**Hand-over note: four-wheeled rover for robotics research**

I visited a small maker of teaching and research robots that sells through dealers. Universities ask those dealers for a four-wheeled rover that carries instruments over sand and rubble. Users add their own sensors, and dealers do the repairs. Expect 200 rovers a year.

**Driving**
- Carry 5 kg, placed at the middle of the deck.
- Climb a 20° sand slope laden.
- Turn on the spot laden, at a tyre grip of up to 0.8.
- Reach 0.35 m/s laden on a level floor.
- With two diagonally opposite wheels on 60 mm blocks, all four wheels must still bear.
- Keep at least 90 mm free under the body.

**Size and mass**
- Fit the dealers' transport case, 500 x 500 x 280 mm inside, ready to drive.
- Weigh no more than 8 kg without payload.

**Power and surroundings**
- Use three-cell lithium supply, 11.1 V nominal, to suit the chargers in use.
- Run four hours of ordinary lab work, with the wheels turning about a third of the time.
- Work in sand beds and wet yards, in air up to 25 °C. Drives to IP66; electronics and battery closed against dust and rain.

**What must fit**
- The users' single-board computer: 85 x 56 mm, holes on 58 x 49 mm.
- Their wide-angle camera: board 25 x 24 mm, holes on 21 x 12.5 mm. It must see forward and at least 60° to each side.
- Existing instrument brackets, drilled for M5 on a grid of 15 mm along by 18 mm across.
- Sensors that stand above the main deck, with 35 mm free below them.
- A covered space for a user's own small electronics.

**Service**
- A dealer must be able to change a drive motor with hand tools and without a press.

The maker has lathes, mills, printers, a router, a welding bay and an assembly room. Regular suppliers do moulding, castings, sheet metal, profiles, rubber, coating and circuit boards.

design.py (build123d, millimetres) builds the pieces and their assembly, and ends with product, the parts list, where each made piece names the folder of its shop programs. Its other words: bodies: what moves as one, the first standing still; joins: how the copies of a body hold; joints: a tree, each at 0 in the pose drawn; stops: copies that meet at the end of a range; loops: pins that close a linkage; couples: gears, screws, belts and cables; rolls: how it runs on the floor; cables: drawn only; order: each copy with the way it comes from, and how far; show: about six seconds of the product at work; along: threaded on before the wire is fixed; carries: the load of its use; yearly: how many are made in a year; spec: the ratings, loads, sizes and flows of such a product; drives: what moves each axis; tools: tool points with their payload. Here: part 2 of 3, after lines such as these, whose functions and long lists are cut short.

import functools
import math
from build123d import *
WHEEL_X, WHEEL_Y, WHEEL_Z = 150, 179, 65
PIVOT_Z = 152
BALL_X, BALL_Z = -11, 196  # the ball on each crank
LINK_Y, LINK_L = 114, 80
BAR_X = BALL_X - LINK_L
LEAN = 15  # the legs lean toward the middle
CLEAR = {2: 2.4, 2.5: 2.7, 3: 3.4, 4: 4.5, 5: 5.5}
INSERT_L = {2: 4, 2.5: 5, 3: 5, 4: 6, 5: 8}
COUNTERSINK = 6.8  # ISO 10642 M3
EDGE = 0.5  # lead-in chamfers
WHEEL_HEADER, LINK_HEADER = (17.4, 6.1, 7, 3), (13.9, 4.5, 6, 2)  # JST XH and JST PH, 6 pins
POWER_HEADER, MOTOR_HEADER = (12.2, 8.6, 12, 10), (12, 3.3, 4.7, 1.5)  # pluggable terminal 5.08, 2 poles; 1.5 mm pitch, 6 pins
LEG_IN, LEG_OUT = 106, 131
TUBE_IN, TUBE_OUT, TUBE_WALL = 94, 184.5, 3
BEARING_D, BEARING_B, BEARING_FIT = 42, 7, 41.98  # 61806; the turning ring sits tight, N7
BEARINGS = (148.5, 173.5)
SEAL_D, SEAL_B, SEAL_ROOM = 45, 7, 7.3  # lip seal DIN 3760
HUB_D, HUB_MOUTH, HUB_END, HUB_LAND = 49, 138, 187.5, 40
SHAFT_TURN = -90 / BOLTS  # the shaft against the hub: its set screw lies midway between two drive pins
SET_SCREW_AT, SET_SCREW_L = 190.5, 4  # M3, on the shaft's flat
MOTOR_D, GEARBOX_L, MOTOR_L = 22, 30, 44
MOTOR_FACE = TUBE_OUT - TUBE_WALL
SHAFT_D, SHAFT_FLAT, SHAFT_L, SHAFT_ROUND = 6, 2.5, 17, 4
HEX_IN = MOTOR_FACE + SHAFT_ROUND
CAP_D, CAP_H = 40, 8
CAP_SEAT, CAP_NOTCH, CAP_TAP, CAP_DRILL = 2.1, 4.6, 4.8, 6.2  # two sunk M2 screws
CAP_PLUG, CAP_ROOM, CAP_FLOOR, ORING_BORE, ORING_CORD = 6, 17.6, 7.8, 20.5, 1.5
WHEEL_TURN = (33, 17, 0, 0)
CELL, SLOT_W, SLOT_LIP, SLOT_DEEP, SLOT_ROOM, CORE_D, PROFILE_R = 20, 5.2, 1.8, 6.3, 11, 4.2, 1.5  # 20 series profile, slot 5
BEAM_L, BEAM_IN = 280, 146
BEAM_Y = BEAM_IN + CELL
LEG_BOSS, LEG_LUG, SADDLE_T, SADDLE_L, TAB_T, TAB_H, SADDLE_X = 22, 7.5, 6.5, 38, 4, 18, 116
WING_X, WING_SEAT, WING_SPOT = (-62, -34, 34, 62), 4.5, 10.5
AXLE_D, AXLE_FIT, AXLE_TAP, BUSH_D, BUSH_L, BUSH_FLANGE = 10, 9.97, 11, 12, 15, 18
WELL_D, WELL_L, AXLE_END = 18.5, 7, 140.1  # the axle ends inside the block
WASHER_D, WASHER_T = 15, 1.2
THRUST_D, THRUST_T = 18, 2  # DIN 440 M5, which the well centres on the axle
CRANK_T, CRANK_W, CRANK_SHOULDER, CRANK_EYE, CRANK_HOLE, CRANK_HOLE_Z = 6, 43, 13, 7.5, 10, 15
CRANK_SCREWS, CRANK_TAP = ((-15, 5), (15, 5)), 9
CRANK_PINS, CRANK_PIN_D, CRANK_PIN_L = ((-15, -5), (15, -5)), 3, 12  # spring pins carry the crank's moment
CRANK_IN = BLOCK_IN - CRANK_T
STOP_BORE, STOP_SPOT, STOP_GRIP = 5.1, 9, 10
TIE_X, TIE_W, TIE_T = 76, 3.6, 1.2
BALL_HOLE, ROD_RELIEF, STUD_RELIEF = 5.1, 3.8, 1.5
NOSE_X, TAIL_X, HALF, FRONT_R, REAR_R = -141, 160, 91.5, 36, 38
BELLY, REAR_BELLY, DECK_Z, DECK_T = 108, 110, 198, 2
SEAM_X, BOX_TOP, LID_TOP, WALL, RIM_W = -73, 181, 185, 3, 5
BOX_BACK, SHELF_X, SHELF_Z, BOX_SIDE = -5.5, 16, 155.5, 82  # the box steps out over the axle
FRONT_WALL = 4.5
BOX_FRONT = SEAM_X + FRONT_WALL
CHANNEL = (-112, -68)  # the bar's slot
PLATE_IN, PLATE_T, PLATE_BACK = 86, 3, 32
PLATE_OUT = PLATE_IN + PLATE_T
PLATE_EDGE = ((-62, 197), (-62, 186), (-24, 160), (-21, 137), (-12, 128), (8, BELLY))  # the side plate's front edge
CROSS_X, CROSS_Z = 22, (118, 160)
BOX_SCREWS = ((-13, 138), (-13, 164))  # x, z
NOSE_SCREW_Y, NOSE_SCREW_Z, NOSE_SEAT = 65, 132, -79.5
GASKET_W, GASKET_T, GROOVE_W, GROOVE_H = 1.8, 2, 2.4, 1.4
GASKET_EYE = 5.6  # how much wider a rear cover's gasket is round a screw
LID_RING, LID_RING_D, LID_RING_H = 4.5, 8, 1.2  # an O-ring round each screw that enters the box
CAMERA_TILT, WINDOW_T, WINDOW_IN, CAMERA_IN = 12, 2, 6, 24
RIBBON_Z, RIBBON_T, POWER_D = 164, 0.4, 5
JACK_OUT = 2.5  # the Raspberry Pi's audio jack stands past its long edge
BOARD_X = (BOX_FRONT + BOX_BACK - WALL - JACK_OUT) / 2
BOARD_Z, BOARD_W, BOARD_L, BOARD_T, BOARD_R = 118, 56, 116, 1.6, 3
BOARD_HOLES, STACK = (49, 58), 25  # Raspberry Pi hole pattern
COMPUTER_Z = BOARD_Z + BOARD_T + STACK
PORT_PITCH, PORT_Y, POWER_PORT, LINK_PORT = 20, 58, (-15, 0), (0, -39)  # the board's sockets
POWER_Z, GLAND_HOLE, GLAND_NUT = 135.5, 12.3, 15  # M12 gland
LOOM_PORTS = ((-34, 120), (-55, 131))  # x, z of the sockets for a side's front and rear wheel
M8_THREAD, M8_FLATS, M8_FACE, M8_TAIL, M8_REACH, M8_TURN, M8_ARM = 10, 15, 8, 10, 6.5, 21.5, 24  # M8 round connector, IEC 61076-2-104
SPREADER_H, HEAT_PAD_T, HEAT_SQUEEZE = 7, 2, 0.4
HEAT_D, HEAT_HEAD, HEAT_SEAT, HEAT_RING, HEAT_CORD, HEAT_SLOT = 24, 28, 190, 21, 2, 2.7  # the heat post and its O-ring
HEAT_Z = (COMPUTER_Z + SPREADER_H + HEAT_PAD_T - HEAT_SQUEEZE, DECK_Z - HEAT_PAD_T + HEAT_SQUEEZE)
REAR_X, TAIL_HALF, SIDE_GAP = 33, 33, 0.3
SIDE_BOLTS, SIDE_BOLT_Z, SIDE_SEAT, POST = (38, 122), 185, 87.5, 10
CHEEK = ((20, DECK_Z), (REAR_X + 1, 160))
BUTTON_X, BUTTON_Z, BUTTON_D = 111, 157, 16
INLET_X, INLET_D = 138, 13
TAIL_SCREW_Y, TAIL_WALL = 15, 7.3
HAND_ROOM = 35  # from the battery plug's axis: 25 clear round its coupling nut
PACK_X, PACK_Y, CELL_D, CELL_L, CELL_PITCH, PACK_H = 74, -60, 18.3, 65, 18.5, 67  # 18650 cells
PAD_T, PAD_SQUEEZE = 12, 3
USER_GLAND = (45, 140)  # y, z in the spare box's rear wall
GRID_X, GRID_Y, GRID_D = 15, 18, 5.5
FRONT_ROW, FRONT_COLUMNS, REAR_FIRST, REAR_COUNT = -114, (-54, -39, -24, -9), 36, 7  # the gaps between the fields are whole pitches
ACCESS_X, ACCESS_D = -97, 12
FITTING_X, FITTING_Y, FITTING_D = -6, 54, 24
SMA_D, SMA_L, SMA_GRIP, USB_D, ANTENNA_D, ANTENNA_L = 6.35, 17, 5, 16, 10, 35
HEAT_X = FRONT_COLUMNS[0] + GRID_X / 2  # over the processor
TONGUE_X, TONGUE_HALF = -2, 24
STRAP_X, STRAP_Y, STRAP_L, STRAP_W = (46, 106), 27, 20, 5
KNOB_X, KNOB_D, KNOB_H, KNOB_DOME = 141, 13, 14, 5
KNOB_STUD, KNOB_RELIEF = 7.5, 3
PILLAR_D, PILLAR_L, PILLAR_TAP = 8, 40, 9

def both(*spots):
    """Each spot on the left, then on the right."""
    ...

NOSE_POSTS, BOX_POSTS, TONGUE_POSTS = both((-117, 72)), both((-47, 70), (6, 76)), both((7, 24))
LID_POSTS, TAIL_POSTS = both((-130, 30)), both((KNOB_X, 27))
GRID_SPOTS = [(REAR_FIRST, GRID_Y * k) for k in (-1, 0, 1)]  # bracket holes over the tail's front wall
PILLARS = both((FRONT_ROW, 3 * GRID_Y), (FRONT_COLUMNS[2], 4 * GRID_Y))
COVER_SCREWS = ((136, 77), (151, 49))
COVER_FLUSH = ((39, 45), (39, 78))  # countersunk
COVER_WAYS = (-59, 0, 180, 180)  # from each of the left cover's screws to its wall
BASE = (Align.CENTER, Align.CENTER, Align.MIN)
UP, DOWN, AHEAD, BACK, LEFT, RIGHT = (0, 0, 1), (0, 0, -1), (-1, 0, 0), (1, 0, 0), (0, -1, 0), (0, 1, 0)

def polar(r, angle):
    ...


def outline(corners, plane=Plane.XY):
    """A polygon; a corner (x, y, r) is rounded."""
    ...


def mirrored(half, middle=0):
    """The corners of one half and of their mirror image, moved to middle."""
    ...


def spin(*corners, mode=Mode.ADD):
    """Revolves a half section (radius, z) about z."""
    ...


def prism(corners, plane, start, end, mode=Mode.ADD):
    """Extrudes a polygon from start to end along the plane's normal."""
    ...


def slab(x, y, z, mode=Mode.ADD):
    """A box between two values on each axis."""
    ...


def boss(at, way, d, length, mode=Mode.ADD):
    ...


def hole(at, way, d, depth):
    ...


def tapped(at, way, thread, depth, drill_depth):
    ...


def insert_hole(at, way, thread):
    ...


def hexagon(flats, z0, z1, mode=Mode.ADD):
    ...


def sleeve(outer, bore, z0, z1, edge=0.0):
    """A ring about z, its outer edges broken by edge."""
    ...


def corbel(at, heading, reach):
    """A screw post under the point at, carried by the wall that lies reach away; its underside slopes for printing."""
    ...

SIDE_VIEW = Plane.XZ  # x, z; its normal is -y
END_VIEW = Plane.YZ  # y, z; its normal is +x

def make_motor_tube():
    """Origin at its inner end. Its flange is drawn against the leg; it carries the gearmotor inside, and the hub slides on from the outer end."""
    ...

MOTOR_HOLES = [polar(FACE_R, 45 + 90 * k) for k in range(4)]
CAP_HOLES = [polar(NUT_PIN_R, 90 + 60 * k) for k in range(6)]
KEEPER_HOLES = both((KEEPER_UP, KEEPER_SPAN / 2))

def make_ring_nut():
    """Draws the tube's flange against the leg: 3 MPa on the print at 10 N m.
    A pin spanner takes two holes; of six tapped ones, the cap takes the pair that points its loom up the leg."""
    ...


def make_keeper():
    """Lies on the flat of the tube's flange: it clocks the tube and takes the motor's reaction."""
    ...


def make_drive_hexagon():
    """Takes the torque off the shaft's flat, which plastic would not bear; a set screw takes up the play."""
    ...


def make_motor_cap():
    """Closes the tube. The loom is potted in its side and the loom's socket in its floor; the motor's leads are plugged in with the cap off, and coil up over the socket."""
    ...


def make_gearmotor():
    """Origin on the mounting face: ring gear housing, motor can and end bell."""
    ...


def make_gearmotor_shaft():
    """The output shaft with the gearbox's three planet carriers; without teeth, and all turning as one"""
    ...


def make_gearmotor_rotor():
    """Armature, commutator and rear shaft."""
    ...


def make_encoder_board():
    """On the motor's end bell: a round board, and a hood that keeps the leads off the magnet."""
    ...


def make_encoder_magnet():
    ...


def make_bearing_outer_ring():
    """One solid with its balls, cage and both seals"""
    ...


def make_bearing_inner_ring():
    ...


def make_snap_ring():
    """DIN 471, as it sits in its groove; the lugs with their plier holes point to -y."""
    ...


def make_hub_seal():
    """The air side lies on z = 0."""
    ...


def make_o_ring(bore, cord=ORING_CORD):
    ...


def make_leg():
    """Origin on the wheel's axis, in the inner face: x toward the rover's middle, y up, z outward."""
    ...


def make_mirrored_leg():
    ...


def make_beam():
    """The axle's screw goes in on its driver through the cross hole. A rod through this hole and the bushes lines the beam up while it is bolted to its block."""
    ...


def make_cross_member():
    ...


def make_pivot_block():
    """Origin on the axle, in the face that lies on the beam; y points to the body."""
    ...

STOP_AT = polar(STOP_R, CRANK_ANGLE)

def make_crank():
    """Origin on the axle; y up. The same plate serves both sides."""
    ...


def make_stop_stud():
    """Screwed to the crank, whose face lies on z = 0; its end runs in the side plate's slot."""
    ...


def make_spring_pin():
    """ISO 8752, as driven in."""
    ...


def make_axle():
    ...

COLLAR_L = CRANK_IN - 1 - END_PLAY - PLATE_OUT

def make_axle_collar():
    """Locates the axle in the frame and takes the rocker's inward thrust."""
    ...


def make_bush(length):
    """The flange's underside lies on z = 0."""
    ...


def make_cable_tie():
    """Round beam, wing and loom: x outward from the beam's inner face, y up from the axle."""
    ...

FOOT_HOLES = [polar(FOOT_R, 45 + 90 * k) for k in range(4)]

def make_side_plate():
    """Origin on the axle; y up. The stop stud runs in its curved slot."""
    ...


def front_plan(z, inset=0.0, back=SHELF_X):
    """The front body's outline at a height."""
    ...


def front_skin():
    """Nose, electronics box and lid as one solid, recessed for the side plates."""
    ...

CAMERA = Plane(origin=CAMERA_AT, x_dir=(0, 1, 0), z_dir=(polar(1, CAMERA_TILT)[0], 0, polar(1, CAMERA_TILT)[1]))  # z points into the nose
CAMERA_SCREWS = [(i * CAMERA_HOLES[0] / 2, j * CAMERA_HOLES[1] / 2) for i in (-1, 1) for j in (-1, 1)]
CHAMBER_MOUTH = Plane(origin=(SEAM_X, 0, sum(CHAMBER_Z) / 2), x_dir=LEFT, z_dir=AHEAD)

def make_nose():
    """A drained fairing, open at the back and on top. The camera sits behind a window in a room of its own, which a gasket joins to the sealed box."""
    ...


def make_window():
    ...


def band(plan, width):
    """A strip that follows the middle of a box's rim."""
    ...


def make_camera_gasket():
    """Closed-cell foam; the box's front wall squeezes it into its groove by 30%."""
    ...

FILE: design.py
def box_plan(inset):
    x0, x1, y, r = SEAM_X + inset - (RIM_W - FRONT_WALL) / 2, SHELF_X - inset, PLATE_IN + 0.5 - inset, 6 - inset
    return outline([(x0, -y, r), (x1, -y, r), (x1, y, r), (x0, y, r)])


BOARD_POSTS = [(i * BOARD_HOLES[0] / 2, j * BOARD_HOLES[1] / 2) for i in (-1, 1) for j in (-1, 1)]
BOARD_PORTS = [(BOARD_X + end * PORT_PITCH / 2, side) for side in (-1, 1) for end in (-1, 1)]


def make_electronics_box():
    """The sealed tub for both boards. The wheel sockets go in from inside, into hexagon pockets of its side walls."""
    front, back, floor, shelf = BOX_FRONT, BOX_BACK - WALL, BELLY + WALL, SHELF_X - RIM_W
    slope = SHELF_Z + 1.3
    with BuildPart() as box:
        add(front_skin())
        prism([(front, floor), (back, floor), (back, slope), (shelf, slope + shelf - back), (shelf, BOX_TOP), (front, BOX_TOP)], SIDE_VIEW, -BOX_SIDE, BOX_SIDE, Mode.SUBTRACT)
        for side in (-1, 1):
            slab((BOX_SCREWS[0][0] - 6, BOX_BACK), (side * (BOX_SIDE - 5), side * BOX_SIDE), (BELLY, BOX_TOP - 7))
            slab((front, front + 4), (side * (NOSE_SCREW_Y - 5), side * (NOSE_SCREW_Y + 5)), (BELLY, NOSE_SCREW_Z + 6))
        for x, y in BOX_POSTS:
            corbel((x, y, BOX_TOP), math.copysign(90, y), BOX_SIDE + 1 - abs(y))
        for x, y in TONGUE_POSTS:
            slab((x - 5, SHELF_X), (y - 5, y + 5), (SHELF_Z, BOX_TOP))
        for x, y in BOARD_POSTS:
            boss((BOARD_X + x, y, BELLY), UP, 7.4, BOARD_Z - BELLY)
        add(front_skin(), mode=Mode.INTERSECT)
        slab((SEAM_X, SHELF_X), (-HALF, HALF), (BELLY, BOX_TOP), Mode.INTERSECT)
        extrude(Plane.XY.offset(BOX_TOP) * band(box_plan, GROOVE_W), GROOVE_H, dir=DOWN, mode=Mode.SUBTRACT)
        for x, y in BOX_POSTS + TONGUE_POSTS:
            hole((x, y, BOX_TOP), DOWN, LID_RING_D, LID_RING_H)
            insert_hole((x, y, BOX_TOP - LID_RING_H), DOWN, 4)
        for x, y in BOARD_POSTS:
            insert_hole((BOARD_X + x, y, BOARD_Z), DOWN, 2.5)
        for side in (-1, 1):
            insert_hole((SEAM_X, side * NOSE_SCREW_Y, NOSE_SCREW_Z), BACK, 4)
            for x, z in BOX_SCREWS:
                insert_hole((x, side * PLATE_IN, z), (0, -side, 0), 4)
            for x, z in LOOM_PORTS:
                hole((x, side * HALF, z), (0, -side, 0), M8_THREAD + 0.3, WALL)
                with BuildSketch(Plane(origin=(x, side * BOX_SIDE, z), x_dir=BACK, z_dir=(0, side, 0))):
                    RegularPolygon(M8_FLATS / 2 + 0.25, 6, major_radius=False)
                extrude(amount=HALF - WALL - BOX_SIDE, mode=Mode.SUBTRACT)
        hole((BOX_BACK, 0, POWER_Z), AHEAD, GLAND_HOLE, WALL)
        prism(mirrored([(9, RIBBON_Z - 3), (9, RIBBON_Z + 1), (4, RIBBON_Z + 6)]), END_VIEW, SEAM_X, front, Mode.SUBTRACT)  # the ribbon's way
    return box.part


def make_lid():
    """Seals the box, carries the deck on posts and leaves a channel for the differential bar."""
    shank = DECK_Z - BOX_TOP
    with BuildPart() as lid:
        add(front_skin())
        extrude(front_plan(LID_TOP, WALL, CHANNEL[0] + FRONT_R), shank, mode=Mode.SUBTRACT)
        slab((CHANNEL[1] + WALL, SHELF_X - WALL), (WALL - PLATE_IN, PLATE_IN - WALL), (LID_TOP, DECK_Z), Mode.SUBTRACT)
        slab(CHANNEL, (-HALF, HALF), (LID_TOP, DECK_Z), Mode.SUBTRACT)
        for side in (-1, 1):
            slab((PLATE_EDGE[0][0] - 1, SHELF_X), (side * (PLATE_IN - SIDE_GAP), side * HALF), (BOX_TOP, DECK_Z), Mode.SUBTRACT)  # play between the side plates
        for x, y in NOSE_POSTS + BOX_POSTS + TONGUE_POSTS + LID_POSTS:
            boss((x, y, LID_TOP), UP, 9.6, DECK_Z - LID_TOP)
        boss((HEAT_X, 0, LID_TOP), UP, HEAT_HEAD + 2, HEAT_SEAT - LID_TOP)
        slab((NOSE_X, SHELF_X), (-HALF, HALF), (BOX_TOP, DECK_Z), Mode.INTERSECT)
        for x, y in NOSE_POSTS + BOX_POSTS + TONGUE_POSTS:
            hole((x, y, BOX_TOP), UP, CLEAR[4], shank)
        slab((SHELF_X - WALL, SHELF_X), (-4, 4), (LID_TOP, DECK_Z), Mode.SUBTRACT)  # drains what falls through the deck
        for x, y in LID_POSTS:
            insert_hole((x, y, DECK_Z), DOWN, 4)
        for side, d in ((-1, USB_D), (1, SMA_D)):  # both sockets go in from below and seal on the smooth underside; their nuts lie free on top
            hole((FITTING_X, side * FITTING_Y, BOX_TOP), UP, d + 0.2, shank)
        hole((HEAT_X, 0, BOX_TOP), UP, HEAT_D + 0.2, shank)
        with Locations((HEAT_X, 0, HEAT_SEAT - 1.5)):
            Cone(HEAT_D / 2 + 0.1, HEAT_D / 2 + 0.8, 1.5, align=BASE, mode=Mode.SUBTRACT)
        hole((BAR_X, 0, BOX_TOP), UP, BUSH_FLANGE + 0.4, shank)
        with Locations(*((BAR_X + x, y, LID_TOP) for x, y in FOOT_HOLES)):
            CounterSinkHole(CLEAR[3] / 2, COUNTERSINK / 2, counter_sink_angle=90)
    return lid.part


HEAT_GROOVE = LID_TOP - HEAT_SLOT / 2 - HEAT_Z[0]


def make_heat_post():
    """Origin in its foot. Leads the computer's heat through the lid into the front deck, with a soft pad at each end."""
    r, head, root, seat, top = HEAT_D / 2, HEAT_HEAD / 2, HEAT_RING / 2, HEAT_SEAT - HEAT_Z[0], HEAT_Z[1] - HEAT_Z[0]
    with BuildPart() as post:
        spin((0, 0), (r - EDGE, 0), (r, EDGE), (r, HEAT_GROOVE), (root, HEAT_GROOVE), (root, HEAT_GROOVE + HEAT_SLOT), (r, HEAT_GROOVE + HEAT_SLOT),
             (r, seat), (head, seat), (head, top - EDGE), (head - EDGE, top), (0, top))
    return post.part


def make_box_gasket():
    """Closed-cell foam; the lid squeezes it into its groove by 30%."""
    with BuildPart() as gasket:
        extrude(band(box_plan, GASKET_W), GASKET_T, dir=UP)
    return gasket.part


def side_plan(inset, side=-1, front=REAR_X, inner=TAIL_HALF):
    """A rear side box seen from above."""
    x0, x1, y0, y1 = front + inset, TAIL_X - inset, side * (inner + inset), side * (HALF - inset)
    r = max(3 - inset, 1)
    return outline([(x0, y0, r), (x1, y0, r), (x1, y1, REAR_R - inset), (x0, y1, r)])


def cover_band(width):
    """The strip on the left rear box's rim, with an eye round each of the cover's screws."""
    with BuildSketch() as strip:
        for (x, y), heading in zip(COVER_SCREWS + COVER_FLUSH, COVER_WAYS):
            with Locations(Location((x, -y), heading) * Pos(POST / 2)):
                SlotCenterToCenter(POST, GASKET_EYE + width)
        add(side_plan(RIM_W / 2), mode=Mode.INTERSECT)
        add(band(side_plan, width))
    return strip.sketch


def make_cover_gasket():
    """Closed-cell foam; the cover squeezes it into its groove by 30%. Turned over, it fits the right box."""
    with BuildPart() as gasket:
        extrude(cover_band(GASKET_W), GASKET_T, dir=UP)
        for x, y in COVER_SCREWS + COVER_FLUSH:
            hole((x, -y, 0), UP, CLEAR[3], GASKET_T)
    return gasket.part


@functools.cache
def side_box():
    """The left rear box: two cross walls carry its bolts and keep their holes out of its room, a cheek covers the side plate's edge."""
    inner, floor, lip = TAIL_HALF, REAR_BELLY + WALL, DECK_Z - 8
    at = lambda inset, z: Plane.XY.offset(z) * side_plan(inset)
    with BuildPart() as box:
        extrude(at(0, REAR_BELLY), DECK_Z - REAR_BELLY, dir=UP)
        chamfer(box.faces().sort_by(Axis.Z)[0].edges(), 1.5)
        extrude(at(WALL, floor), lip - floor, dir=UP, mode=Mode.SUBTRACT)
        loft([at(WALL, lip), at(RIM_W, lip + WALL)], ruled=True, mode=Mode.SUBTRACT)
        extrude(at(RIM_W, lip + WALL), DECK_Z - lip, dir=UP, mode=Mode.SUBTRACT)
        outer, top, arch, foot = 1 - HALF, SIDE_BOLT_Z + 7, SIDE_BOLT_Z - 7, BUTTON_Z + 9
        front, rear = SIDE_BOLTS
        prism([(REAR_X + 1, DECK_Z), (front + 6, DECK_Z), (front + 6, arch), (REAR_X + 1, arch - 11)], SIDE_VIEW, inner + 1, HALF - 1)
        prism([(outer, top), (-inner - 1, top), (-inner - 1, floor), (-inner - 10, floor), (-inner - 10, arch - 34),
               (outer + arch - foot, arch), (outer, foot)], END_VIEW, rear - POST / 2, rear + POST / 2)
        prism([(outer, top), (outer + 8, top), (outer + 8, foot + 8), (outer, foot)], END_VIEW, rear - 7, rear + 7)
        prism([CHEEK[0], CHEEK[1], (front, CHEEK[1][1]), (front, DECK_Z)], SIDE_VIEW, PLATE_OUT + SIDE_GAP, HALF)
        for (x, y), heading, reach in zip(COVER_SCREWS, COVER_WAYS, (9, 7.5)):
            corbel((x, -y, DECK_Z), heading, reach)
        extrude(Plane.XY.offset(DECK_Z) * cover_band(GROOVE_W), GROOVE_H, dir=DOWN, mode=Mode.SUBTRACT)
        for x, y in COVER_SCREWS + COVER_FLUSH:
            insert_hole((x, -y, DECK_Z - GROOVE_H), DOWN, 3)
        for x in SIDE_BOLTS:
            hole((x, -inner, SIDE_BOLT_Z), (0, -1, 0), CLEAR[4], HALF)
            hole((x, -SIDE_SEAT, SIDE_BOLT_Z), (0, -1, 0), 8, HALF)
    return box.part


PACK_Z = REAR_BELLY + WALL + PAD_T - PAD_SQUEEZE
PACK_L, PACK_W = 3 * CELL_PITCH + 1, 2 * CELL_PITCH + 1


def make_battery_box():
    with BuildPart() as box:
        add(side_box())
        with BuildSketch(Plane.XY.offset(REAR_BELLY + WALL)):  # the pack's cradle
            with Locations((PACK_X, PACK_Y)):
                Rectangle(PACK_L + 4.6, PACK_W + 4.6)
                Rectangle(PACK_L + 0.6, PACK_W + 0.6, mode=Mode.SUBTRACT)
        extrude(amount=CELL)
        hole((BUTTON_X, -HALF, BUTTON_Z), (0, 1, 0), BUTTON_D + 0.2, WALL)
        hole((INLET_X, -TAIL_HALF, POWER_Z), (0, -1, 0), INLET_D + 0.3, WALL)
    return box.part


def make_spare_box():
    """The right rear box stays empty, for the user's own electronics, whose leads leave through a gland."""
    with BuildPart() as box:
        add(mirror(side_box(), Plane.XZ, mode=Mode.PRIVATE))
        hole((TAIL_X, *USER_GLAND), AHEAD, GLAND_HOLE, WALL)
    return box.part


TAIL_SCREWS = [(side * TAIL_SCREW_Y, z) for z in CROSS_Z for side in (-1, 1)]


def make_tail():
    """Bolted to the cross members; carries both side boxes and houses the battery plug, which a hand reaches from behind and below."""
    # All of it lies under the deck
    front, inner, floor = PLATE_BACK + TAIL_WALL, TAIL_HALF - WALL, REAR_BELLY + WALL
    with BuildPart() as tail:
        slab((PLATE_BACK, TAIL_X), (-TAIL_HALF, TAIL_HALF), (REAR_BELLY, DECK_Z))
        chamfer(tail.faces().sort_by(Axis.Z)[0].edges().sort_by(Axis.X)[1:], 1.5)
        slab((front, TAIL_X - WALL), (-inner, inner), (floor - 0.5, DECK_Z), Mode.SUBTRACT)
        for side in (-1, 1):
            ledge = [(side * inner, DECK_Z), (side * 22, DECK_Z), (side * 22, SIDE_BOLT_Z - 5), (side * inner, SIDE_BOLT_Z - 14)]
            prism(ledge, END_VIEW, front, SIDE_BOLTS[0] + 5)
            prism(ledge, END_VIEW, SIDE_BOLTS[1] - 5, KNOB_X + 5)
        prism([(TAIL_X - WALL, DECK_Z), (KNOB_X - 5, DECK_Z), (KNOB_X - 5, DECK_Z - 8), (TAIL_X - WALL, POWER_Z + HAND_ROOM)], SIDE_VIEW, -5, 5)
        prism([(REAR_FIRST - 6, DECK_Z), (REAR_FIRST + 6, DECK_Z), (REAR_FIRST + 6, DECK_Z - 12), (REAR_FIRST, DECK_Z - 18), (REAR_FIRST - 6, DECK_Z - 12)],
              SIDE_VIEW, -24, 24)  # thickens the front wall round the bracket inserts
        for x, y in GRID_SPOTS:
            insert_hole((x, y, DECK_Z), DOWN, 5)
        for x, y in [*TAIL_POSTS, (KNOB_X, 0)]:
            insert_hole((x, y, DECK_Z), DOWN, 4)
        for side in (-1, 1):
            for x in SIDE_BOLTS:
                insert_hole((x, side * TAIL_HALF, SIDE_BOLT_Z), (0, -side, 0), 4)
        for y, z in TAIL_SCREWS:
            hole((PLATE_BACK, y, z), BACK, CLEAR[5], TAIL_WALL)
        slab((INLET_X - HAND_ROOM, TAIL_X), (-inner, inner), (REAR_BELLY, POWER_Z + HAND_ROOM), Mode.SUBTRACT)
        slab((front, front + 6), (-TAIL_SCREW_Y - WASHER_D / 2 - 1, TAIL_SCREW_Y + WASHER_D / 2 + 1), (REAR_BELLY, floor), Mode.SUBTRACT)  # room for the lower washers
        hole((PLATE_BACK, 0, POWER_Z), BACK, 8, TAIL_WALL)
        hole((INLET_X, -TAIL_HALF, POWER_Z), (0, 1, 0), 22, WALL)
    return tail.part


def make_pack_pad():
    """Self-adhesive foam under and over the cells."""
    with BuildPart() as pad:
        with BuildSketch():
            RectangleRounded(40, PACK_W - 2, 3)
        extrude(amount=PAD_T)
    return pad.part


# Decks: they lie on z = 0

def make_front_deck():
    """Covers the lid; a second one stands above it on the pillars."""
    ear = [(TONGUE_X, TONGUE_HALF, 6), (TONGUE_X + 2, TAIL_HALF - 3, 4), (SHELF_X, TAIL_HALF + 4, 4), (SHELF_X, HALF, 8), (NOSE_X, HALF, FRONT_R)]
    grid = [(x, GRID_Y * k) for x, rows in zip((FRONT_ROW, *FRONT_COLUMNS), (2, 3, 3, 3, 2)) for k in range(-rows, rows + 1)]
    grid = [spot for spot in grid if math.dist((spot[0], abs(spot[1])), (FITTING_X, FITTING_Y)) > FITTING_D / 2 + GRID_D] + both((FRONT_COLUMNS[1], 4 * GRID_Y))
    with BuildPart() as deck:
        with BuildSketch():
            add(outline([*ear, *((x, -y, r) for x, y, r in ear[::-1])]))
            for spots, d in ((grid, GRID_D), (NOSE_POSTS + BOX_POSTS + LID_POSTS + PILLARS, CLEAR[4]), (both((FITTING_X, FITTING_Y)), FITTING_D), ([(ACCESS_X, 0)], ACCESS_D)):
                with Locations(*spots):
                    Circle(d / 2, mode=Mode.SUBTRACT)
        extrude(amount=DECK_T)
    return deck.part


def make_rear_deck():
    half = [(TONGUE_X + 0.5, TONGUE_HALF - 0.3, 5.5), (TONGUE_X + 2.5, TAIL_HALF - 3.4, 3.5), (SHELF_X - 8, TAIL_HALF), (TAIL_X, TAIL_HALF, 1)]
    with BuildPart() as deck:
        with BuildSketch():
            add(outline([*half, *((x, -y, *r) for x, y, *r in half[::-1])]))
            with Locations((REAR_FIRST + GRID_X * (REAR_COUNT - 1) / 2, 0)), GridLocations(GRID_X, GRID_Y, REAR_COUNT, 3):
                Circle(GRID_D / 2, mode=Mode.SUBTRACT)
            with Locations(*TONGUE_POSTS, *TAIL_POSTS, (KNOB_X, 0)):
                Circle(CLEAR[4] / 2, mode=Mode.SUBTRACT)
            with Locations(*both(*((x, STRAP_Y) for x in STRAP_X))):
                SlotOverall(STRAP_L, STRAP_W, mode=Mode.SUBTRACT)
        extrude(amount=DECK_T)
    return deck.part


def make_cover(side):
    with BuildPart() as cover:
        with BuildSketch():
            add(side_plan(0, side, SHELF_X + 0.5, TAIL_HALF + SIDE_GAP))
            with Locations(*((x, side * y) for x, y in COVER_SCREWS + COVER_FLUSH)):
                Circle(CLEAR[3] / 2, mode=Mode.SUBTRACT)
        extrude(amount=DECK_T)
        with Locations(*((x, side * y, DECK_T) for x, y in COVER_FLUSH)):
            CounterSinkHole(CLEAR[3] / 2, COUNTERSINK / 2, counter_sink_angle=90)
    return cover.part


def make_battery_cover():
    return make_cover(-1)


def make_spare_cover():
    return make_cover(1)


def make_pillar():
    with BuildPart() as pillar:
        sleeve(PILLAR_D, 0, 0, PILLAR_L, 0.3)
        tapped((0, 0, 0), UP, 4, PILLAR_TAP, PILLAR_TAP + 3)
        tapped((0, 0, PILLAR_L), DOWN, 4, PILLAR_TAP, PILLAR_TAP + 3)
    return pillar.part


def make_knob():
    """A thumb screw in the rear deck; its shoulder lies on z = 0."""
    with BuildPart() as knob:
        spin((0, -KNOB_STUD), (1.5, -KNOB_STUD), (2, EDGE - KNOB_STUD), (2, -STUD_RELIEF), (KNOB_RELIEF / 2, -STUD_RELIEF), (KNOB_RELIEF / 2, 0),
             (KNOB_D / 2 - EDGE, 0), (KNOB_D / 2, EDGE), (KNOB_D / 2, KNOB_H, KNOB_DOME), (0, KNOB_H))
    return knob.part


# Electrics

def make_controller():
    """The bare board: microcontroller, four H-bridges and the 5 V converter."""
    with BuildPart() as board:
        with BuildSketch():
            RectangleRounded(BOARD_W, BOARD_L, BOARD_R)
            with Locations(*BOARD_POSTS):
                Circle(CLEAR[2.5] / 2, mode=Mode.SUBTRACT)
        extrude(amount=BOARD_T)
    return board.part


USB_X, USB_END, USB_Z = (1, 19), 54.5, (5.6, 14)
RADIO_L, USB_GRIP, USB_RISE = 19, 12, 7


def make_computer():
    """Raspberry Pi outline, 85 x 56; origin in the middle of its holes, ports toward +y."""
    with BuildPart() as computer:
        with BuildSketch():
            with Locations((0, 10)):
                RectangleRounded(56, 85, 3)
            with Locations(*BOARD_POSTS):
                Circle(CLEAR[2.5] / 2, mode=Mode.SUBTRACT)
        extrude(amount=BOARD_T)
        slab((-26, -10), (33, USB_END), (BOARD_T, 15))  # Ethernet
        for x in USB_X:
            slab((x - 7.2, x + 7.2), (37, USB_END), (BOARD_T, 17.6))
            for z in USB_Z:
                slab((x - 6, x + 6), (USB_END - 9, USB_END), (z - 2.25, z + 2.25), Mode.SUBTRACT)
        slab((-27, -22), (-25.4, 25.4), (BOARD_T, 10))  # GPIO header
        slab((6, 27), (12, 16), (BOARD_T, 7))  # camera socket
        for y, width, out in ((-21.3, 9, 1.3), (-6.5, 6.6, 1.5), (7, 6.6, 1.5)):  # USB-C and two micro-HDMI
            slab((21.5, 28 + out), (y - width / 2, y + width / 2), (BOARD_T, 4.8))
        slab((15.5, 28), (18, 25), (BOARD_T, 7.6))  # audio jack
        boss((28, 21.5, 4.7), BACK, 5.6, JACK_OUT)
        slab((-5.5, 5.5), (-35, -20), (-1.4, 0))  # memory card
        for x, y in (((-12, 3), (-11, 4)), ((-12, 3), (7, 17)), ((-2, 5), (22, 30)), ((8, 13), (-24, -19))):  # the chips under the heat spreader
            slab(x, y, (BOARD_T, 4))
        prism([(-21, -25), (14, -25), (14, 11), (5.5, 11), (5.5, 17), (14, 17), (14, 31), (-21, 31)], Plane.XY, 4, SPREADER_H)
        with Locations((-3.5, -20, SPREADER_H), (-3.5, 26, SPREADER_H)), GridLocations(4.25, 1, 9, 1):
            Box(1, 10, 5, align=BASE)
    return computer.part


def make_usb_stick(length, rise):
    """A USB-A plug along -y, with a body of that length that reaches so far up."""
    with BuildPart() as stick:
        slab((-6, 6), (-9, 0), (-2.27, 2.27))
        slab((-7.5, 7.5), (0, length), (-3.5, rise))
    return stick.part


def make_camera():
    """The board's front lies on z = 0, the lens looks along -z."""
    with BuildPart() as camera:
        slab((-12.5, 12.5), (-12, 12), (0, 1))
        spin((0, 0), (7.8, 0), (7.8, -7), (6, -7), (6, -11), (7.8, -11), (7.8, -14.5), (5, -14.5), (0, -15.6))
        slab((-10, 10), (8.5, 12), (1, 3.5))
        for x, y in CAMERA_SCREWS:
            hole((x, y, 0), UP, 2.2, 1)
    return camera.part


def header_room(width, height, length):
    """Half the width and height of a header's mouth, its depth, and half the width of its keyway."""
    return width / 2 - 0.8, 0.35 * height, 0.7 * length, 0.3 * width


def make_header(width, height, length, _):
    """The mouth lies on z = 0, the plug comes down along z."""
    x, y, depth, key = header_room(width, height, length)
    with BuildPart() as socket:
        slab((-width / 2, width / 2), (-height / 2, height / 2), (-length, 0))
        slab((-x, x), (-y, y), (-depth, 0), Mode.SUBTRACT)
        slab((-key, key), (0, height), (-length / 2, 0), Mode.SUBTRACT)
    return socket.part


def make_plug(width, height, length, out):
    x, y, depth, key = header_room(width, height, length)
    with BuildPart() as plug:
        slab((-x - 0.02, x + 0.02), (-y - 0.02, y + 0.02), (-depth, out))
        slab((0.1 - key, key - 0.1), (0, height / 2 - 0.1), (0.1 - length / 2, out))  # its key
    return plug.part


def make_power_plug():
    """Two screw clamps take the battery cable's cores, after it has passed the gland."""
    width, height, _, out = POWER_HEADER
    top = 15 - height / 2
    with BuildPart() as plug:
        add(make_plug(*POWER_HEADER))
        slab((0.7 - width / 2, width / 2 - 0.7), (0.3 - height / 2, top), (0, out))
        for x in (-2.54, 2.54):
            hole((x, top, out / 2), LEFT, 3.8, 2)
    return plug.part


def make_wheel_socket():
    """M8 panel socket, fitted from behind on its O-ring; the panel's back lies on z = 0."""
    with BuildPart() as socket:
        spin((0, -M8_TAIL), (4, -M8_TAIL), (4, 0), (M8_THREAD / 2, 0), (M8_THREAD / 2, M8_FACE), (4, M8_FACE), (4, M8_FACE - M8_REACH), (0, M8_FACE - M8_REACH))
        hexagon(M8_FLATS, -3, 0)
        spin((M8_THREAD / 2, 0), (7, 0), (7, -LID_RING_H), (M8_THREAD / 2, -LID_RING_H), mode=Mode.SUBTRACT)
    return socket.part


def make_loom_plug():
    """The moulded angled M8 plug, in the socket's coordinates; its cable leaves along x."""
    with BuildPart() as plug:
        spin((0, M8_FACE - M8_REACH), (4, M8_FACE - M8_REACH), (4, M8_FACE), (5, M8_FACE), (5, M8_FACE + 7), (4.6, M8_FACE + 7), (4.6, M8_TURN + 5, 2), (0, M8_TURN + 5))
        boss((0, 0, M8_TURN), BACK, 8, M8_ARM)
    return plug.part


def make_cell_pack():
    """Six upright cells between two frames, with an insulating card."""
    with BuildPart() as pack:
        with Locations((0, 0, 1)), GridLocations(CELL_PITCH, CELL_PITCH, 3, 2):
            Cylinder(CELL_D / 2, CELL_L, align=BASE)
        for z in (0, PACK_H - 8):
            with BuildSketch(Plane.XY.offset(z)):
                RectangleRounded(PACK_L, PACK_W, 9)
            extrude(amount=8)
        slab((-24, 24), (-PACK_W / 2, 1.5 - PACK_W / 2), (8, PACK_H - 8))  # insulating card
    return pack.part


def make_protection_board():
    """Taped to the pack's outer side; z points away from the cells."""
    with BuildPart() as board:
        slab((-24, 24), (-10, 10), (0, 1.2))
        with Locations((0, 0, 1.2)), GridLocations(9, 1, 4, 1):
            Box(6, 7, 2, align=BASE)
    return board.part


def make_power_button():
    """16 mm panel button; the panel's face lies on z = 0."""
    with BuildPart() as button:
        spin((0, -26), (7, -26), (7, -15), (BUTTON_D / 2, -15), (BUTTON_D / 2, 0), (9, 0), (9, 1.2), (8.2, 2), (6.2, 2), (6.2, 1), (6, 1), (6, 2.3), (0, 2.3))
        for x in (-4, 0, 4):
            slab((x - 0.25, x + 0.25), (-1.4, 1.4), (-32, -26))
    return button.part


def make_battery_socket():
    """SP13 panel socket; the panel's face lies on z = 0."""
    with BuildPart() as socket:
        spin((0, -14), (4.5, -14), (4.5, -9), (INLET_D / 2, -9), (INLET_D / 2, 0), (9.5, 0), (9.5, 2), (6.5, 2), (6.5, 11), (0, 11))
    return socket.part


def make_battery_plug():
    """The angled plug, in the socket's coordinates; its cable leaves along x."""
    with BuildPart() as plug:
        spin((6.5, 4), (9.4, 4), (9.4, 17), (7.5, 18), (7.5, TAIL_HALF + 6), (6, TAIL_HALF + 7.5), (0, TAIL_HALF + 7.5), (0, 11), (6.5, 11))
        boss((0, 0, TAIL_HALF), BACK, 12, 26)
    return plug.part


def make_antenna_socket():
    """RP-SMA bulkhead socket, fitted from behind on its O-ring; the panel's back lies on z = 0."""
    r = SMA_D / 2
    with BuildPart() as socket:
        spin((0, -9), (r, -9), (r, SMA_L), (2.2, SMA_L), (2.2, SMA_L - 2), (0, SMA_L - 2))
        hexagon(12.7, -3.5, 0)
        spin((r, 0), (5.1, 0), (5.1, -LID_RING_H), (r, -LID_RING_H), mode=Mode.SUBTRACT)
    return socket.part


def make_antenna():
    """Stub antenna; its mouth lies on z = 0."""
    r = ANTENNA_D / 2
    with BuildPart() as antenna:
        spin((SMA_D / 2, 0), (r, 0), (r, 10), (r - 1, ANTENNA_L, 3), (0, ANTENNA_L), (0, SMA_GRIP), (SMA_D / 2, SMA_GRIP))
    return antenna.part


def make_usb_socket():
    """Sealed panel socket with its push-in dust cap, fitted from behind on its O-ring; the panel's back lies on z = 0."""
    r = USB_D / 2
    with BuildPart() as socket:
        spin((0, -11), (7, -11), (7, 0), (r, 0), (r, 18), (7, 18), (7, 21, 1.5), (0, 21))
        hexagon(22, -3.5, 0)
        spin((r, 0), (10, 0), (10, -LID_RING_H), (r, -LID_RING_H), mode=Mode.SUBTRACT)
    return socket.part


def make_gland(cable_d):
    """M12 cable gland, closed on its cable, or on a blanking pin if that is 0; the panel's face lies on z = 0."""
    with BuildPart() as gland:
        spin((0, -7), (5.3, -7), (6, -6.3), (6, 0), (7.4, 0), (7.4, 1), (6.2, 1), (6.2, 6), (7.2, 6), (7.2, 21, 3), (0, 21))
        hexagon(15, 1, 5)
        hexagon(15, 6, 13.5)
        hole((0, 0, -7), UP, 7, 18)
        if cable_d:
            hole((0, 0, 0), UP, cable_d, 21)
    return gland.part


# Standard fasteners: the face that bears on the work lies on z = 0

KEY = {2: 1.5, 2.5: 2, 3: 2, 4: 2.5, 5: 3}


def shank(d, length):
    return [(0, -length), (0.38 * d, -length), (d / 2, 0.12 * d - length)]


def make_button_screw(d, length):
    """ISO 7380"""
    r, h = 0.95 * d, 0.55 * d
    with BuildPart() as screw:
        with BuildSketch(Plane.XZ):
            with BuildLine():
                Polyline((0.4 * d, h), (0, h), *shank(d, length), (d / 2, 0), (r, 0), (r, 0.15 * h))
                RadiusArc((r, 0.15 * h), (0.4 * d, h), -1.1 * d)
            make_face()
        revolve(axis=Axis.Z)
        hexagon(KEY[d], 0.35 * h, h, Mode.SUBTRACT)
    return screw.part

def make_cap_screw(d, length):
    """ISO 4762"""
    r = {2: 3.8, 2.5: 4.5, 3: 5.5, 4: 7, 5: 8.5}[d] / 2
    with BuildPart() as screw:
        spin(*shank(d, length), (d / 2, 0), (r, 0), (r, 0.9 * d), (r - 0.1 * d, d), (0, d))
        hexagon(0.75 * d, 0.45 * d, d, Mode.SUBTRACT)
    return screw.part


def make_countersunk_screw(d, length):
    """ISO 10642; the head's top lies on z = 0."""
    with BuildPart() as screw:
        spin(*shank(d, length), (d / 2, -0.62 * d), (1.12 * d, 0), (0, 0))
        hexagon(KEY[d], -0.4 * d, 0, Mode.SUBTRACT)
    return screw.part


def make_set_screw(d, length):
    """ISO 4026; its top lies on z = 0."""
    with BuildPart() as screw:
        spin(*shank(d, length), (d / 2, 0), (0, 0))
        hexagon(d / 2, -d / 2, 0, Mode.SUBTRACT)
    return screw.part


def make_nut(d, flats, height, collar=0.0):
    with BuildPart() as nut:
        hexagon(flats, 0, height)
        if collar:
            boss((0, 0, height), UP, flats - 0.5, collar)
        hole((0, 0, 0), UP, d, height + collar)
    return nut.part


def make_ring(outer, bore, z0, z1, edge=0.0):
    """Washers, pads and inserts."""
    with BuildPart() as ring:
        sleeve(outer, bore, z0, z1, edge)
    return ring.part


def make_standoff():
    with BuildPart() as standoff:
        hexagon(5, 0, STACK)
        boss((0, 0, 0), DOWN, 2.5, 6)
        hole((0, 0, STACK), DOWN, 2.5, 7)
    return standoff.part


def make_slot_nut():
    """Slot 5, M5: the shoulders bear on z = 0, the groove runs along x."""
    half = [(4, 0), (4, -2.4), (2.7, -3.7)]
    with BuildPart() as nut:
        prism([(2.4, 0.8), (2.4, 0), *half, *((-y, z) for y, z in half[::-1]), (-2.4, 0), (-2.4, 0.8)], END_VIEW, -4, 7.5)
        hole((0, 0, 1), DOWN, 5, 5)
    return nut.part


# Places

def on(at, way, x_way=None):
    """The place whose z points along way."""
    return Plane(origin=at, z_dir=way, x_dir=x_way).location


SIDES = (-1, 1)
WHEELS = [(end, side) for side in SIDES for end in (-1, 1)]  # front left, rear left, front right, rear right
LEG_WAYS = [(-end * polar(1, LEAN)[1], 0, polar(1, LEAN)[0]) for end, side in WHEELS]
FIXED = [on((end * WHEEL_X, 0, WHEEL_Z), (0, side, 0), way) for (end, side), way in zip(WHEELS, LEG_WAYS)]
TURNING = [place * Rot(Z=turn) for place, turn in zip(FIXED, WHEEL_TURN)]
SHAFTS = [place * Rot(Z=SHAFT_TURN) for place in TURNING]
TYRES = [on((end * WHEEL_X, side * WHEEL_Y, WHEEL_Z), (0, side, 0), DOWN) for end, side in WHEELS]
LEGS = [on((end * WHEEL_X, side * LEG_IN, WHEEL_Z), (0, side, 0), (-side, 0, 0)) for end, side in WHEELS]
ROCKERS = [on((0, 0, PIVOT_Z), (0, side, 0), BACK) for side in SIDES]  # z outward along the axle
BEAM_LINES = (BEAM_Y - CELL / 2, BEAM_Y + CELL / 2)
FLIP = Rot(X=180)
MOTOR_BACK = MOTOR_FACE - GEARBOX_L - MOTOR_L
DECK_TOP = DECK_Z + DECK_T
SHELF_TOP = DECK_TOP + PILLAR_L + DECK_T
BOARD_TOP = BOARD_Z + BOARD_T
PORT_Z = BOARD_TOP + WHEEL_HEADER[1] / 2
EYES = [place for side in SIDES for place in (on((BALL_X, side * LINK_Y, BALL_Z), BACK, UP), on((BAR_X, side * LINK_Y, BALL_Z), AHEAD, (0, 1, 0)))]
SIDE_PORTS = [on((x, side * PORT_Y, PORT_Z), (0, side, 0), (-side, 0, 0)) for x, side in BOARD_PORTS]
BATTERY_PORT = on((BOARD_X + POWER_PORT[0], POWER_PORT[1], BOARD_TOP + POWER_HEADER[1] / 2), BACK, RIGHT)
TOP_PORT = on((BOARD_X + LINK_PORT[0], LINK_PORT[1], BOARD_TOP + LINK_HEADER[2]), UP, BACK)
MOTOR_PORTS = [place * Pos(Z=TUBE_IN - CAP_H + CAP_FLOOR) * Rot(Z=90) for place in FIXED]
SET_SCREWS = [place * on((0, SHAFT_FLAT + SET_SCREW_L, SET_SCREW_AT), RIGHT) for place in SHAFTS]
USB_SEAT, ANTENNA_SEAT = (Pos(FITTING_X, side * FITTING_Y, BOX_TOP) for side in SIDES)
BUTTON = on((BUTTON_X, -HALF, BUTTON_Z), (0, -1, 0), BACK)
INLET = on((INLET_X, -TAIL_HALF, POWER_Z), (0, 1, 0), AHEAD)
GLAND_SEAT = on((BOX_BACK, 0, POWER_Z), BACK, RIGHT)
USER_SEAT = on((TAIL_X, *USER_GLAND), BACK, UP)
GUARD = on((PACK_X, PACK_Y - PACK_W / 2, PACK_Z + PACK_H / 2), (0, -1, 0), BACK)
BEHIND_WALL = Pos(Z=-WALL) * FLIP


def along(places, *stations):
    """Each place moved out to each station."""
    return [place * Pos(Z=z) for place in places for z in stations]


def around(places, spots, z):
    return [place * Pos(x, y, z) for place in places for x, y in spots]


def upright(side, inner, thick):
    """A plate that stands along the rover on that side, its origin on the axle."""
    return on((0, side * (inner + thick / 2) + thick / 2, PIVOT_Z), (0, -1, 0), BACK)


def sideways(spots, y):
    """Spots (x, z) on both sides, facing outward."""
    return [on((x, side * y, z), (0, side, 0), BACK) for side in SIDES for x, z in spots]


def on_cranks(spots):
    """Spots (x, up from the axle) on both cranks' inner faces, facing the body."""
    return [place * FLIP for place in sideways([(x, PIVOT_Z + z) for x, z in spots], CRANK_IN)]


def level(spots, z):
    return [Pos(x, y, z) for x, y in spots]


def set_at(places, piece):
    return [place * piece for place in places]


BUSH_SEATS = [place for rocker in ROCKERS for place in (rocker * Pos(Z=CRANK_IN) * FLIP, rocker * Pos(Z=BEAM_IN - WELL_L))]
SADDLE_SEATS = [on((end * SADDLE_X, side * y, PIVOT_Z - CELL / 2), DOWN, (end, 0, 0)) for end, side in WHEELS for y in BEAM_LINES]
WING_SEATS = [on((x, side * BEAM_IN, PIVOT_Z), (0, -side, 0), BACK) for side in SIDES for x in WING_X]
TAIL_SEATS = [on((PLATE_BACK, y, z), BACK, (0, 1, 0)) for y, z in TAIL_SCREWS]
NOSE_SEATS = [on((SEAM_X, side * NOSE_SCREW_Y, NOSE_SCREW_Z), AHEAD) for side in SIDES]
SIDE_SEATS = sideways([(x, SIDE_BOLT_Z) for x in SIDE_BOLTS], TAIL_HALF)
BOARD_SPOTS = [(BOARD_X + x, y) for x, y in BOARD_POSTS]
COVER_SPOTS, FLUSH_SPOTS = ([(x, side * y) for side in SIDES for x, y in spots] for spots in (COVER_SCREWS, COVER_FLUSH))
CRANK_BALLS = sideways([(BALL_X, BALL_Z)], LINK_Y)
BAR_BALLS = level(both((BAR_X, LINK_Y)), BALL_Z)
COVER_SEATS = level(COVER_SPOTS + FLUSH_SPOTS, DECK_Z - GROOVE_H)  # under the gaskets
STOP_SEATS = on_cranks([STOP_AT])
LEG_SEATS = [on((end * (BEAM_L / 2 + TAB_T), side * y, PIVOT_Z), (end, 0, 0)) for end, side in WHEELS for y in BEAM_LINES]
LOOM_SEATS = sideways(LOOM_PORTS, HALF - WALL)

if __name__ == "__main__":
    m4_insert, large_washer = make_ring(5, 4, -INSERT_L[4], 0), make_ring(WASHER_D, 5.3, 0, WASHER_T)
    m5x10, m5x12, m5x22, m4x8 = make_button_screw(5, 10), make_button_screw(5, 12), make_button_screw(5, 22), make_button_screw(4, 8)
    flush_screw, slot_nut, front_deck = make_countersunk_screw(3, 8), make_slot_nut(), make_front_deck()
    assembly = Compound(children=[
        make_electronics_box(),  # Electronics box-1
        make_nose(),  # Nose-1
        make_lid(),  # Lid-1
        make_tail(),  # Tail-1
        make_battery_box(),  # Battery box-1
        make_spare_box(),  # Spare box-1
        Pos(Z=BOX_TOP - GROOVE_H) * make_box_gasket(),  # Box gasket-1
        *set_at(level(BOX_POSTS + TONGUE_POSTS, BOX_TOP - LID_RING_H / 2), make_o_ring(LID_RING)),  # Lid O-ring
        *set_at([Pos(Z=DECK_Z - GROOVE_H), Pos(Z=DECK_Z - GROOVE_H + GASKET_T) * FLIP], make_cover_gasket()),  # Cover gasket
        *set_at([upright(side, PLATE_IN, PLATE_T) for side in SIDES], make_side_plate()),  # Side plate
        *set_at([on((CROSS_X, 0, z), (0, 1, 0), BACK) for z in CROSS_Z], make_cross_member()),  # Cross member
        *set_at(sideways([(CROSS_X, z) for z in CROSS_Z], PLATE_OUT), m5x12),  # Frame screw
        *set_at(sideways(BOX_SCREWS, PLATE_OUT), m4x8),  # Box screw
        *set_at(sideways(BOX_SCREWS, PLATE_IN) + NOSE_SEATS + level(BOX_POSTS + TONGUE_POSTS, BOX_TOP - LID_RING_H), m4_insert),  # Box insert
        *set_at(level(NOSE_POSTS, BOX_TOP), m4_insert),  # Nose insert
        *set_at(level(LID_POSTS, DECK_Z), m4_insert),  # Lid insert
        *set_at(SIDE_SEATS + level([*TAIL_POSTS, (KNOB_X, 0)], DECK_Z), m4_insert),  # Tail insert
        *set_at(level(GRID_SPOTS, DECK_Z), make_ring(6, 5, -INSERT_L[5], 0)),  # Grid insert
        *set_at(COVER_SEATS, make_ring(4, 3, -INSERT_L[3], 0)),  # Cover insert
        *set_at(level(BOARD_SPOTS, BOARD_Z), make_ring(3.5, 2.5, -INSERT_L[2.5], 0)),  # Board insert
        *set_at(around([CAMERA.location], CAMERA_SCREWS, CAMERA_IN), make_ring(3, 2, -INSERT_L[2], 0)),  # Camera insert
        *set_at(along(NOSE_SEATS, SEAM_X - NOSE_SEAT), make_cap_screw(4, 12)),  # Nose screw
        *set_at(along(TAIL_SEATS, -SLOT_LIP), slot_nut),  # Tail slot nut
        *set_at(along(TAIL_SEATS, TAIL_WALL), large_washer),  # Tail washer
        *set_at(along(TAIL_SEATS, TAIL_WALL + WASHER_T), make_button_screw(5, 14)),  # Tail screw
        *set_at(along(SIDE_SEATS, SIDE_SEAT - TAIL_HALF), make_cap_screw(4, 60)),  # Side bolt
        *set_at([Pos(Z=DECK_Z), Pos(Z=SHELF_TOP - DECK_T)], front_deck),  # Front deck
        Pos(Z=DECK_Z) * make_rear_deck(),  # Rear deck-1
        Pos(Z=DECK_Z) * make_battery_cover(),  # Battery cover-1
        Pos(Z=DECK_Z) * make_spare_cover(),  # Spare cover-1
        *set_at(level(NOSE_POSTS + BOX_POSTS + TONGUE_POSTS, DECK_TOP), make_button_screw(4, 25)),  # Lid screw
        *set_at(level(LID_POSTS + TAIL_POSTS, DECK_TOP), m4x8),  # Deck screw
        *set_at(level(COVER_SPOTS, DECK_TOP), make_button_screw(3, 8)),  # Cover screw
        *set_at(level(FLUSH_SPOTS, DECK_TOP), flush_screw),  # Flush screw
        *set_at(level(PILLARS, DECK_TOP), make_pillar()),  # Pillar
        *set_at([place * FLIP for place in level(PILLARS, DECK_Z)] + level(PILLARS, SHELF_TOP), m4x8),  # Pillar screw
        Pos(KNOB_X, 0, DECK_TOP) * make_knob(),  # Knob-1
        CAMERA.offset(WINDOW_IN).location * make_window(),  # Window-1
        CAMERA.offset(CAMERA_IN).location * make_camera(),  # Camera-1
        *set_at(around([CAMERA.location], CAMERA_SCREWS, CAMERA_IN + 1), make_cap_screw(2, 5)),  # Camera screw
        CHAMBER_MOUTH.offset(GROOVE_H - GASKET_T).location * make_camera_gasket(),  # Camera gasket-1
        Pos(BOARD_X, 0, BOARD_Z) * make_controller(),  # Controller-1
        *set_at(SIDE_PORTS, make_header(*WHEEL_HEADER)),  # Side socket
        *set_at(SIDE_PORTS, make_plug(*WHEEL_HEADER)),  # Board plug
        TOP_PORT * make_header(*LINK_HEADER),  # Top socket-1
        TOP_PORT * make_plug(*LINK_HEADER),  # Link plug-1
        BATTERY_PORT * make_header(*POWER_HEADER),  # Power socket-1
        BATTERY_PORT * make_power_plug(),  # Power plug-1
        *set_at(level(BOARD_SPOTS, BOARD_TOP), make_standoff()),  # Standoff
        Pos(BOARD_X, 0, COMPUTER_Z) * make_computer(),  # Computer-1
        *set_at(level(BOARD_SPOTS, COMPUTER_Z + BOARD_T), make_cap_screw(2.5, 6)),  # Computer screw
        Pos(HEAT_X, 0, HEAT_Z[0]) * make_heat_post(),  # Heat post-1
        Pos(HEAT_X, 0, LID_TOP) * make_o_ring(HEAT_RING, HEAT_CORD),  # Post O-ring-1
        *set_at([Pos(HEAT_X, 0, z) for z in (HEAT_Z[0] - HEAT_PAD_T, HEAT_Z[1])], make_ring(HEAT_D, 0, 0, HEAT_PAD_T)),  # Heat pad
        Pos(BOARD_X + USB_X[1], USB_END, COMPUTER_Z + USB_Z[0]) * make_usb_stick(RADIO_L, 3.5),  # Radio-1
        Pos(BOARD_X + USB_X[1], USB_END, COMPUTER_Z + USB_Z[1]) * make_usb_stick(USB_GRIP, USB_RISE),  # USB plug-1
        ANTENNA_SEAT * make_antenna_socket(),  # Antenna socket-1
        ANTENNA_SEAT * Pos(Z=-LID_RING_H / 2) * make_o_ring(6.5),  # Antenna O-ring-1
        ANTENNA_SEAT * Pos(Z=LID_TOP - BOX_TOP) * make_nut(SMA_D, 8, 2),  # Antenna nut-1
        ANTENNA_SEAT * Pos(Z=SMA_L - SMA_GRIP) * make_antenna(),  # Antenna-1
        USB_SEAT * make_usb_socket(),  # USB socket-1
        USB_SEAT * Pos(Z=-LID_RING_H / 2) * make_o_ring(USB_D),  # USB O-ring-1
        USB_SEAT * Pos(Z=LID_TOP - BOX_TOP) * make_nut(USB_D, 18, 3),  # USB nut-1
        *set_at(LOOM_SEATS, make_wheel_socket()),  # Wheel socket
        *set_at(along(LOOM_SEATS, -LID_RING_H / 2), make_o_ring(M8_THREAD)),  # Socket O-ring
        *set_at(along(LOOM_SEATS, WALL), make_nut(M8_THREAD, 12, 2)),  # Wheel socket nut
        *set_at(LOOM_SEATS, make_loom_plug()),  # Loom plug
        GLAND_SEAT * make_gland(POWER_D),  # Power gland-1
        USER_SEAT * make_gland(0),  # User gland-1
        *set_at([seat * BEHIND_WALL for seat in (GLAND_SEAT, USER_SEAT)], make_nut(12, GLAND_NUT, 3)),  # Gland nut
        Pos(PACK_X, PACK_Y, PACK_Z) * make_cell_pack(),  # Cell pack-1
        GUARD * make_protection_board(),  # Protection board-1
        *set_at([Pos(PACK_X, PACK_Y, z) for z in (REAR_BELLY + WALL, DECK_Z - PAD_T)], make_pack_pad()),  # Pack pad
        BUTTON * make_power_button(),  # Power button-1
        BUTTON * BEHIND_WALL * make_nut(BUTTON_D, 18, 3),  # Button nut-1
        INLET * make_battery_socket(),  # Battery socket-1
        INLET * BEHIND_WALL * make_nut(INLET_D, 16, 4),  # Socket nut-1
        INLET * make_battery_plug(),  # Battery plug-1
        ROCKERS[1] * make_axle(),  # Axle-1
        *set_at([on((0, side * PLATE_OUT, PIVOT_Z), (0, side, 0), DOWN) for side in SIDES], make_axle_collar()),  # Axle collar
        *set_at([on((0, side * (PLATE_OUT + COLLAR_L / 2), PIVOT_Z - AXLE_FIT / 2 - 4), DOWN) for side in SIDES], make_set_screw(4, 4)),  # Collar screw
        *set_at(along(ROCKERS, AXLE_END), make_ring(THRUST_D, 5.5, 0, THRUST_T)),  # Axle washer
        *set_at(along(ROCKERS, AXLE_END + THRUST_T), m5x10),  # Axle screw
        *set_at([on((0, side * BEAM_IN, PIVOT_Z), UP, (-side, 0, 0)) for side in SIDES], make_pivot_block()),  # Pivot block
        *set_at([upright(side, CRANK_IN, CRANK_T) for side in SIDES], make_crank()),  # Crank
        *set_at(BUSH_SEATS, make_bush(BUSH_L)),  # Pivot bush
        *set_at(on_cranks(CRANK_SCREWS), make_cap_screw(4, 12)),  # Crank screw
        *set_at(along(on_cranks(CRANK_PINS), -CRANK_PIN_L), make_spring_pin()),  # Crank pin
        *set_at(STOP_SEATS, make_stop_stud()),  # Stop stud
        *set_at(along(STOP_SEATS, STOP_GRIP), make_cap_screw(5, 16)),  # Stop screw
        *set_at([on((0, side * BEAM_Y, PIVOT_Z), BACK, (0, 1, 0)) for side in SIDES], make_beam()),  # Beam
        *set_at(along(WING_SEATS, -SLOT_LIP), slot_nut),  # Wing slot nut
        *set_at(along(WING_SEATS, WING_SEAT), m5x10),  # Wing screw
        *set_at([on((end * TIE_X, side * BEAM_IN, PIVOT_Z), (side, 0, 0), (0, side, 0)) for end, side in WHEELS], make_cable_tie()),  # Cable tie
        *set_at([LEGS[0], LEGS[3]], make_leg()),  # Leg
        *set_at([LEGS[1], LEGS[2]], make_mirrored_leg()),  # Mirrored leg
        *set_at(LEG_SEATS, large_washer),  # Leg washer
        *set_at(along(LEG_SEATS, WASHER_T), make_button_screw(5, 16)),  # Leg screw
        *set_at(along(SADDLE_SEATS, -SLOT_LIP), slot_nut),  # Saddle slot nut
        *set_at(along(SADDLE_SEATS, SADDLE_T - WASHER_T), large_washer),  # Saddle washer
        *set_at(along(SADDLE_SEATS, SADDLE_T), m5x12),  # Saddle screw
        *set_at(along(FIXED, TUBE_IN), make_motor_tube()),  # Motor tube
        *set_at(along(FIXED, LEG_OUT), make_keeper()),  # Keeper
        *set_at([place * FLIP for place in around(FIXED, KEEPER_HOLES, LEG_IN)], make_button_screw(5, 30)),  # Keeper screw
        *set_at(along(FIXED, TUBE_IN), make_ring_nut()),  # Ring nut
        *set_at(along(FIXED, TUBE_IN - CAP_H), make_motor_cap()),  # Motor cap
        *set_at([place * FLIP for place in around(FIXED, CAP_HOLES[::3], TUBE_IN - CAP_H + CAP_SEAT)], make_cap_screw(2, 10)),  # Cap screw
        *set_at(along(FIXED, TUBE_IN + 2.4), make_o_ring(ORING_BORE)),  # Cap O-ring
        *set_at(MOTOR_PORTS, make_header(*MOTOR_HEADER)),  # Motor socket
        *set_at(MOTOR_PORTS, make_plug(*MOTOR_HEADER)),  # Motor plug
        *set_at(along(FIXED, MOTOR_FACE), make_gearmotor()),  # Gearmotor
        *set_at(along(SHAFTS, MOTOR_FACE), make_gearmotor_shaft()),  # Gearmotor shaft
        *set_at(along(FIXED, MOTOR_FACE), make_gearmotor_rotor()),  # Gearmotor rotor
        *set_at(along(FIXED, MOTOR_BACK), make_encoder_board()),  # Encoder board
        *set_at(along(FIXED, MOTOR_BACK - 6), make_encoder_magnet()),  # Encoder magnet
        *set_at(around(FIXED, MOTOR_HOLES, TUBE_OUT), make_cap_screw(2, 6)),  # Motor screw
        *set_at(along(FIXED, *BEARINGS), make_bearing_inner_ring()),  # Bearing inner ring
        *set_at(along(FIXED, *BEARINGS), make_bearing_outer_ring()),  # Bearing outer ring
        *set_at(along(FIXED, BEARINGS[1] + BEARING_B), make_snap_ring()),  # Shaft snap ring
        *set_at(along(FIXED, HUB_MOUTH + SEAL_ROOM - SEAL_B), make_hub_seal()),  # Hub seal
        *set_at(along(SHAFTS, HEX_IN), make_drive_hexagon()),  # Drive hexagon
        *set_at(SET_SCREWS, make_set_screw(3, SET_SCREW_L)),  # Drive screw
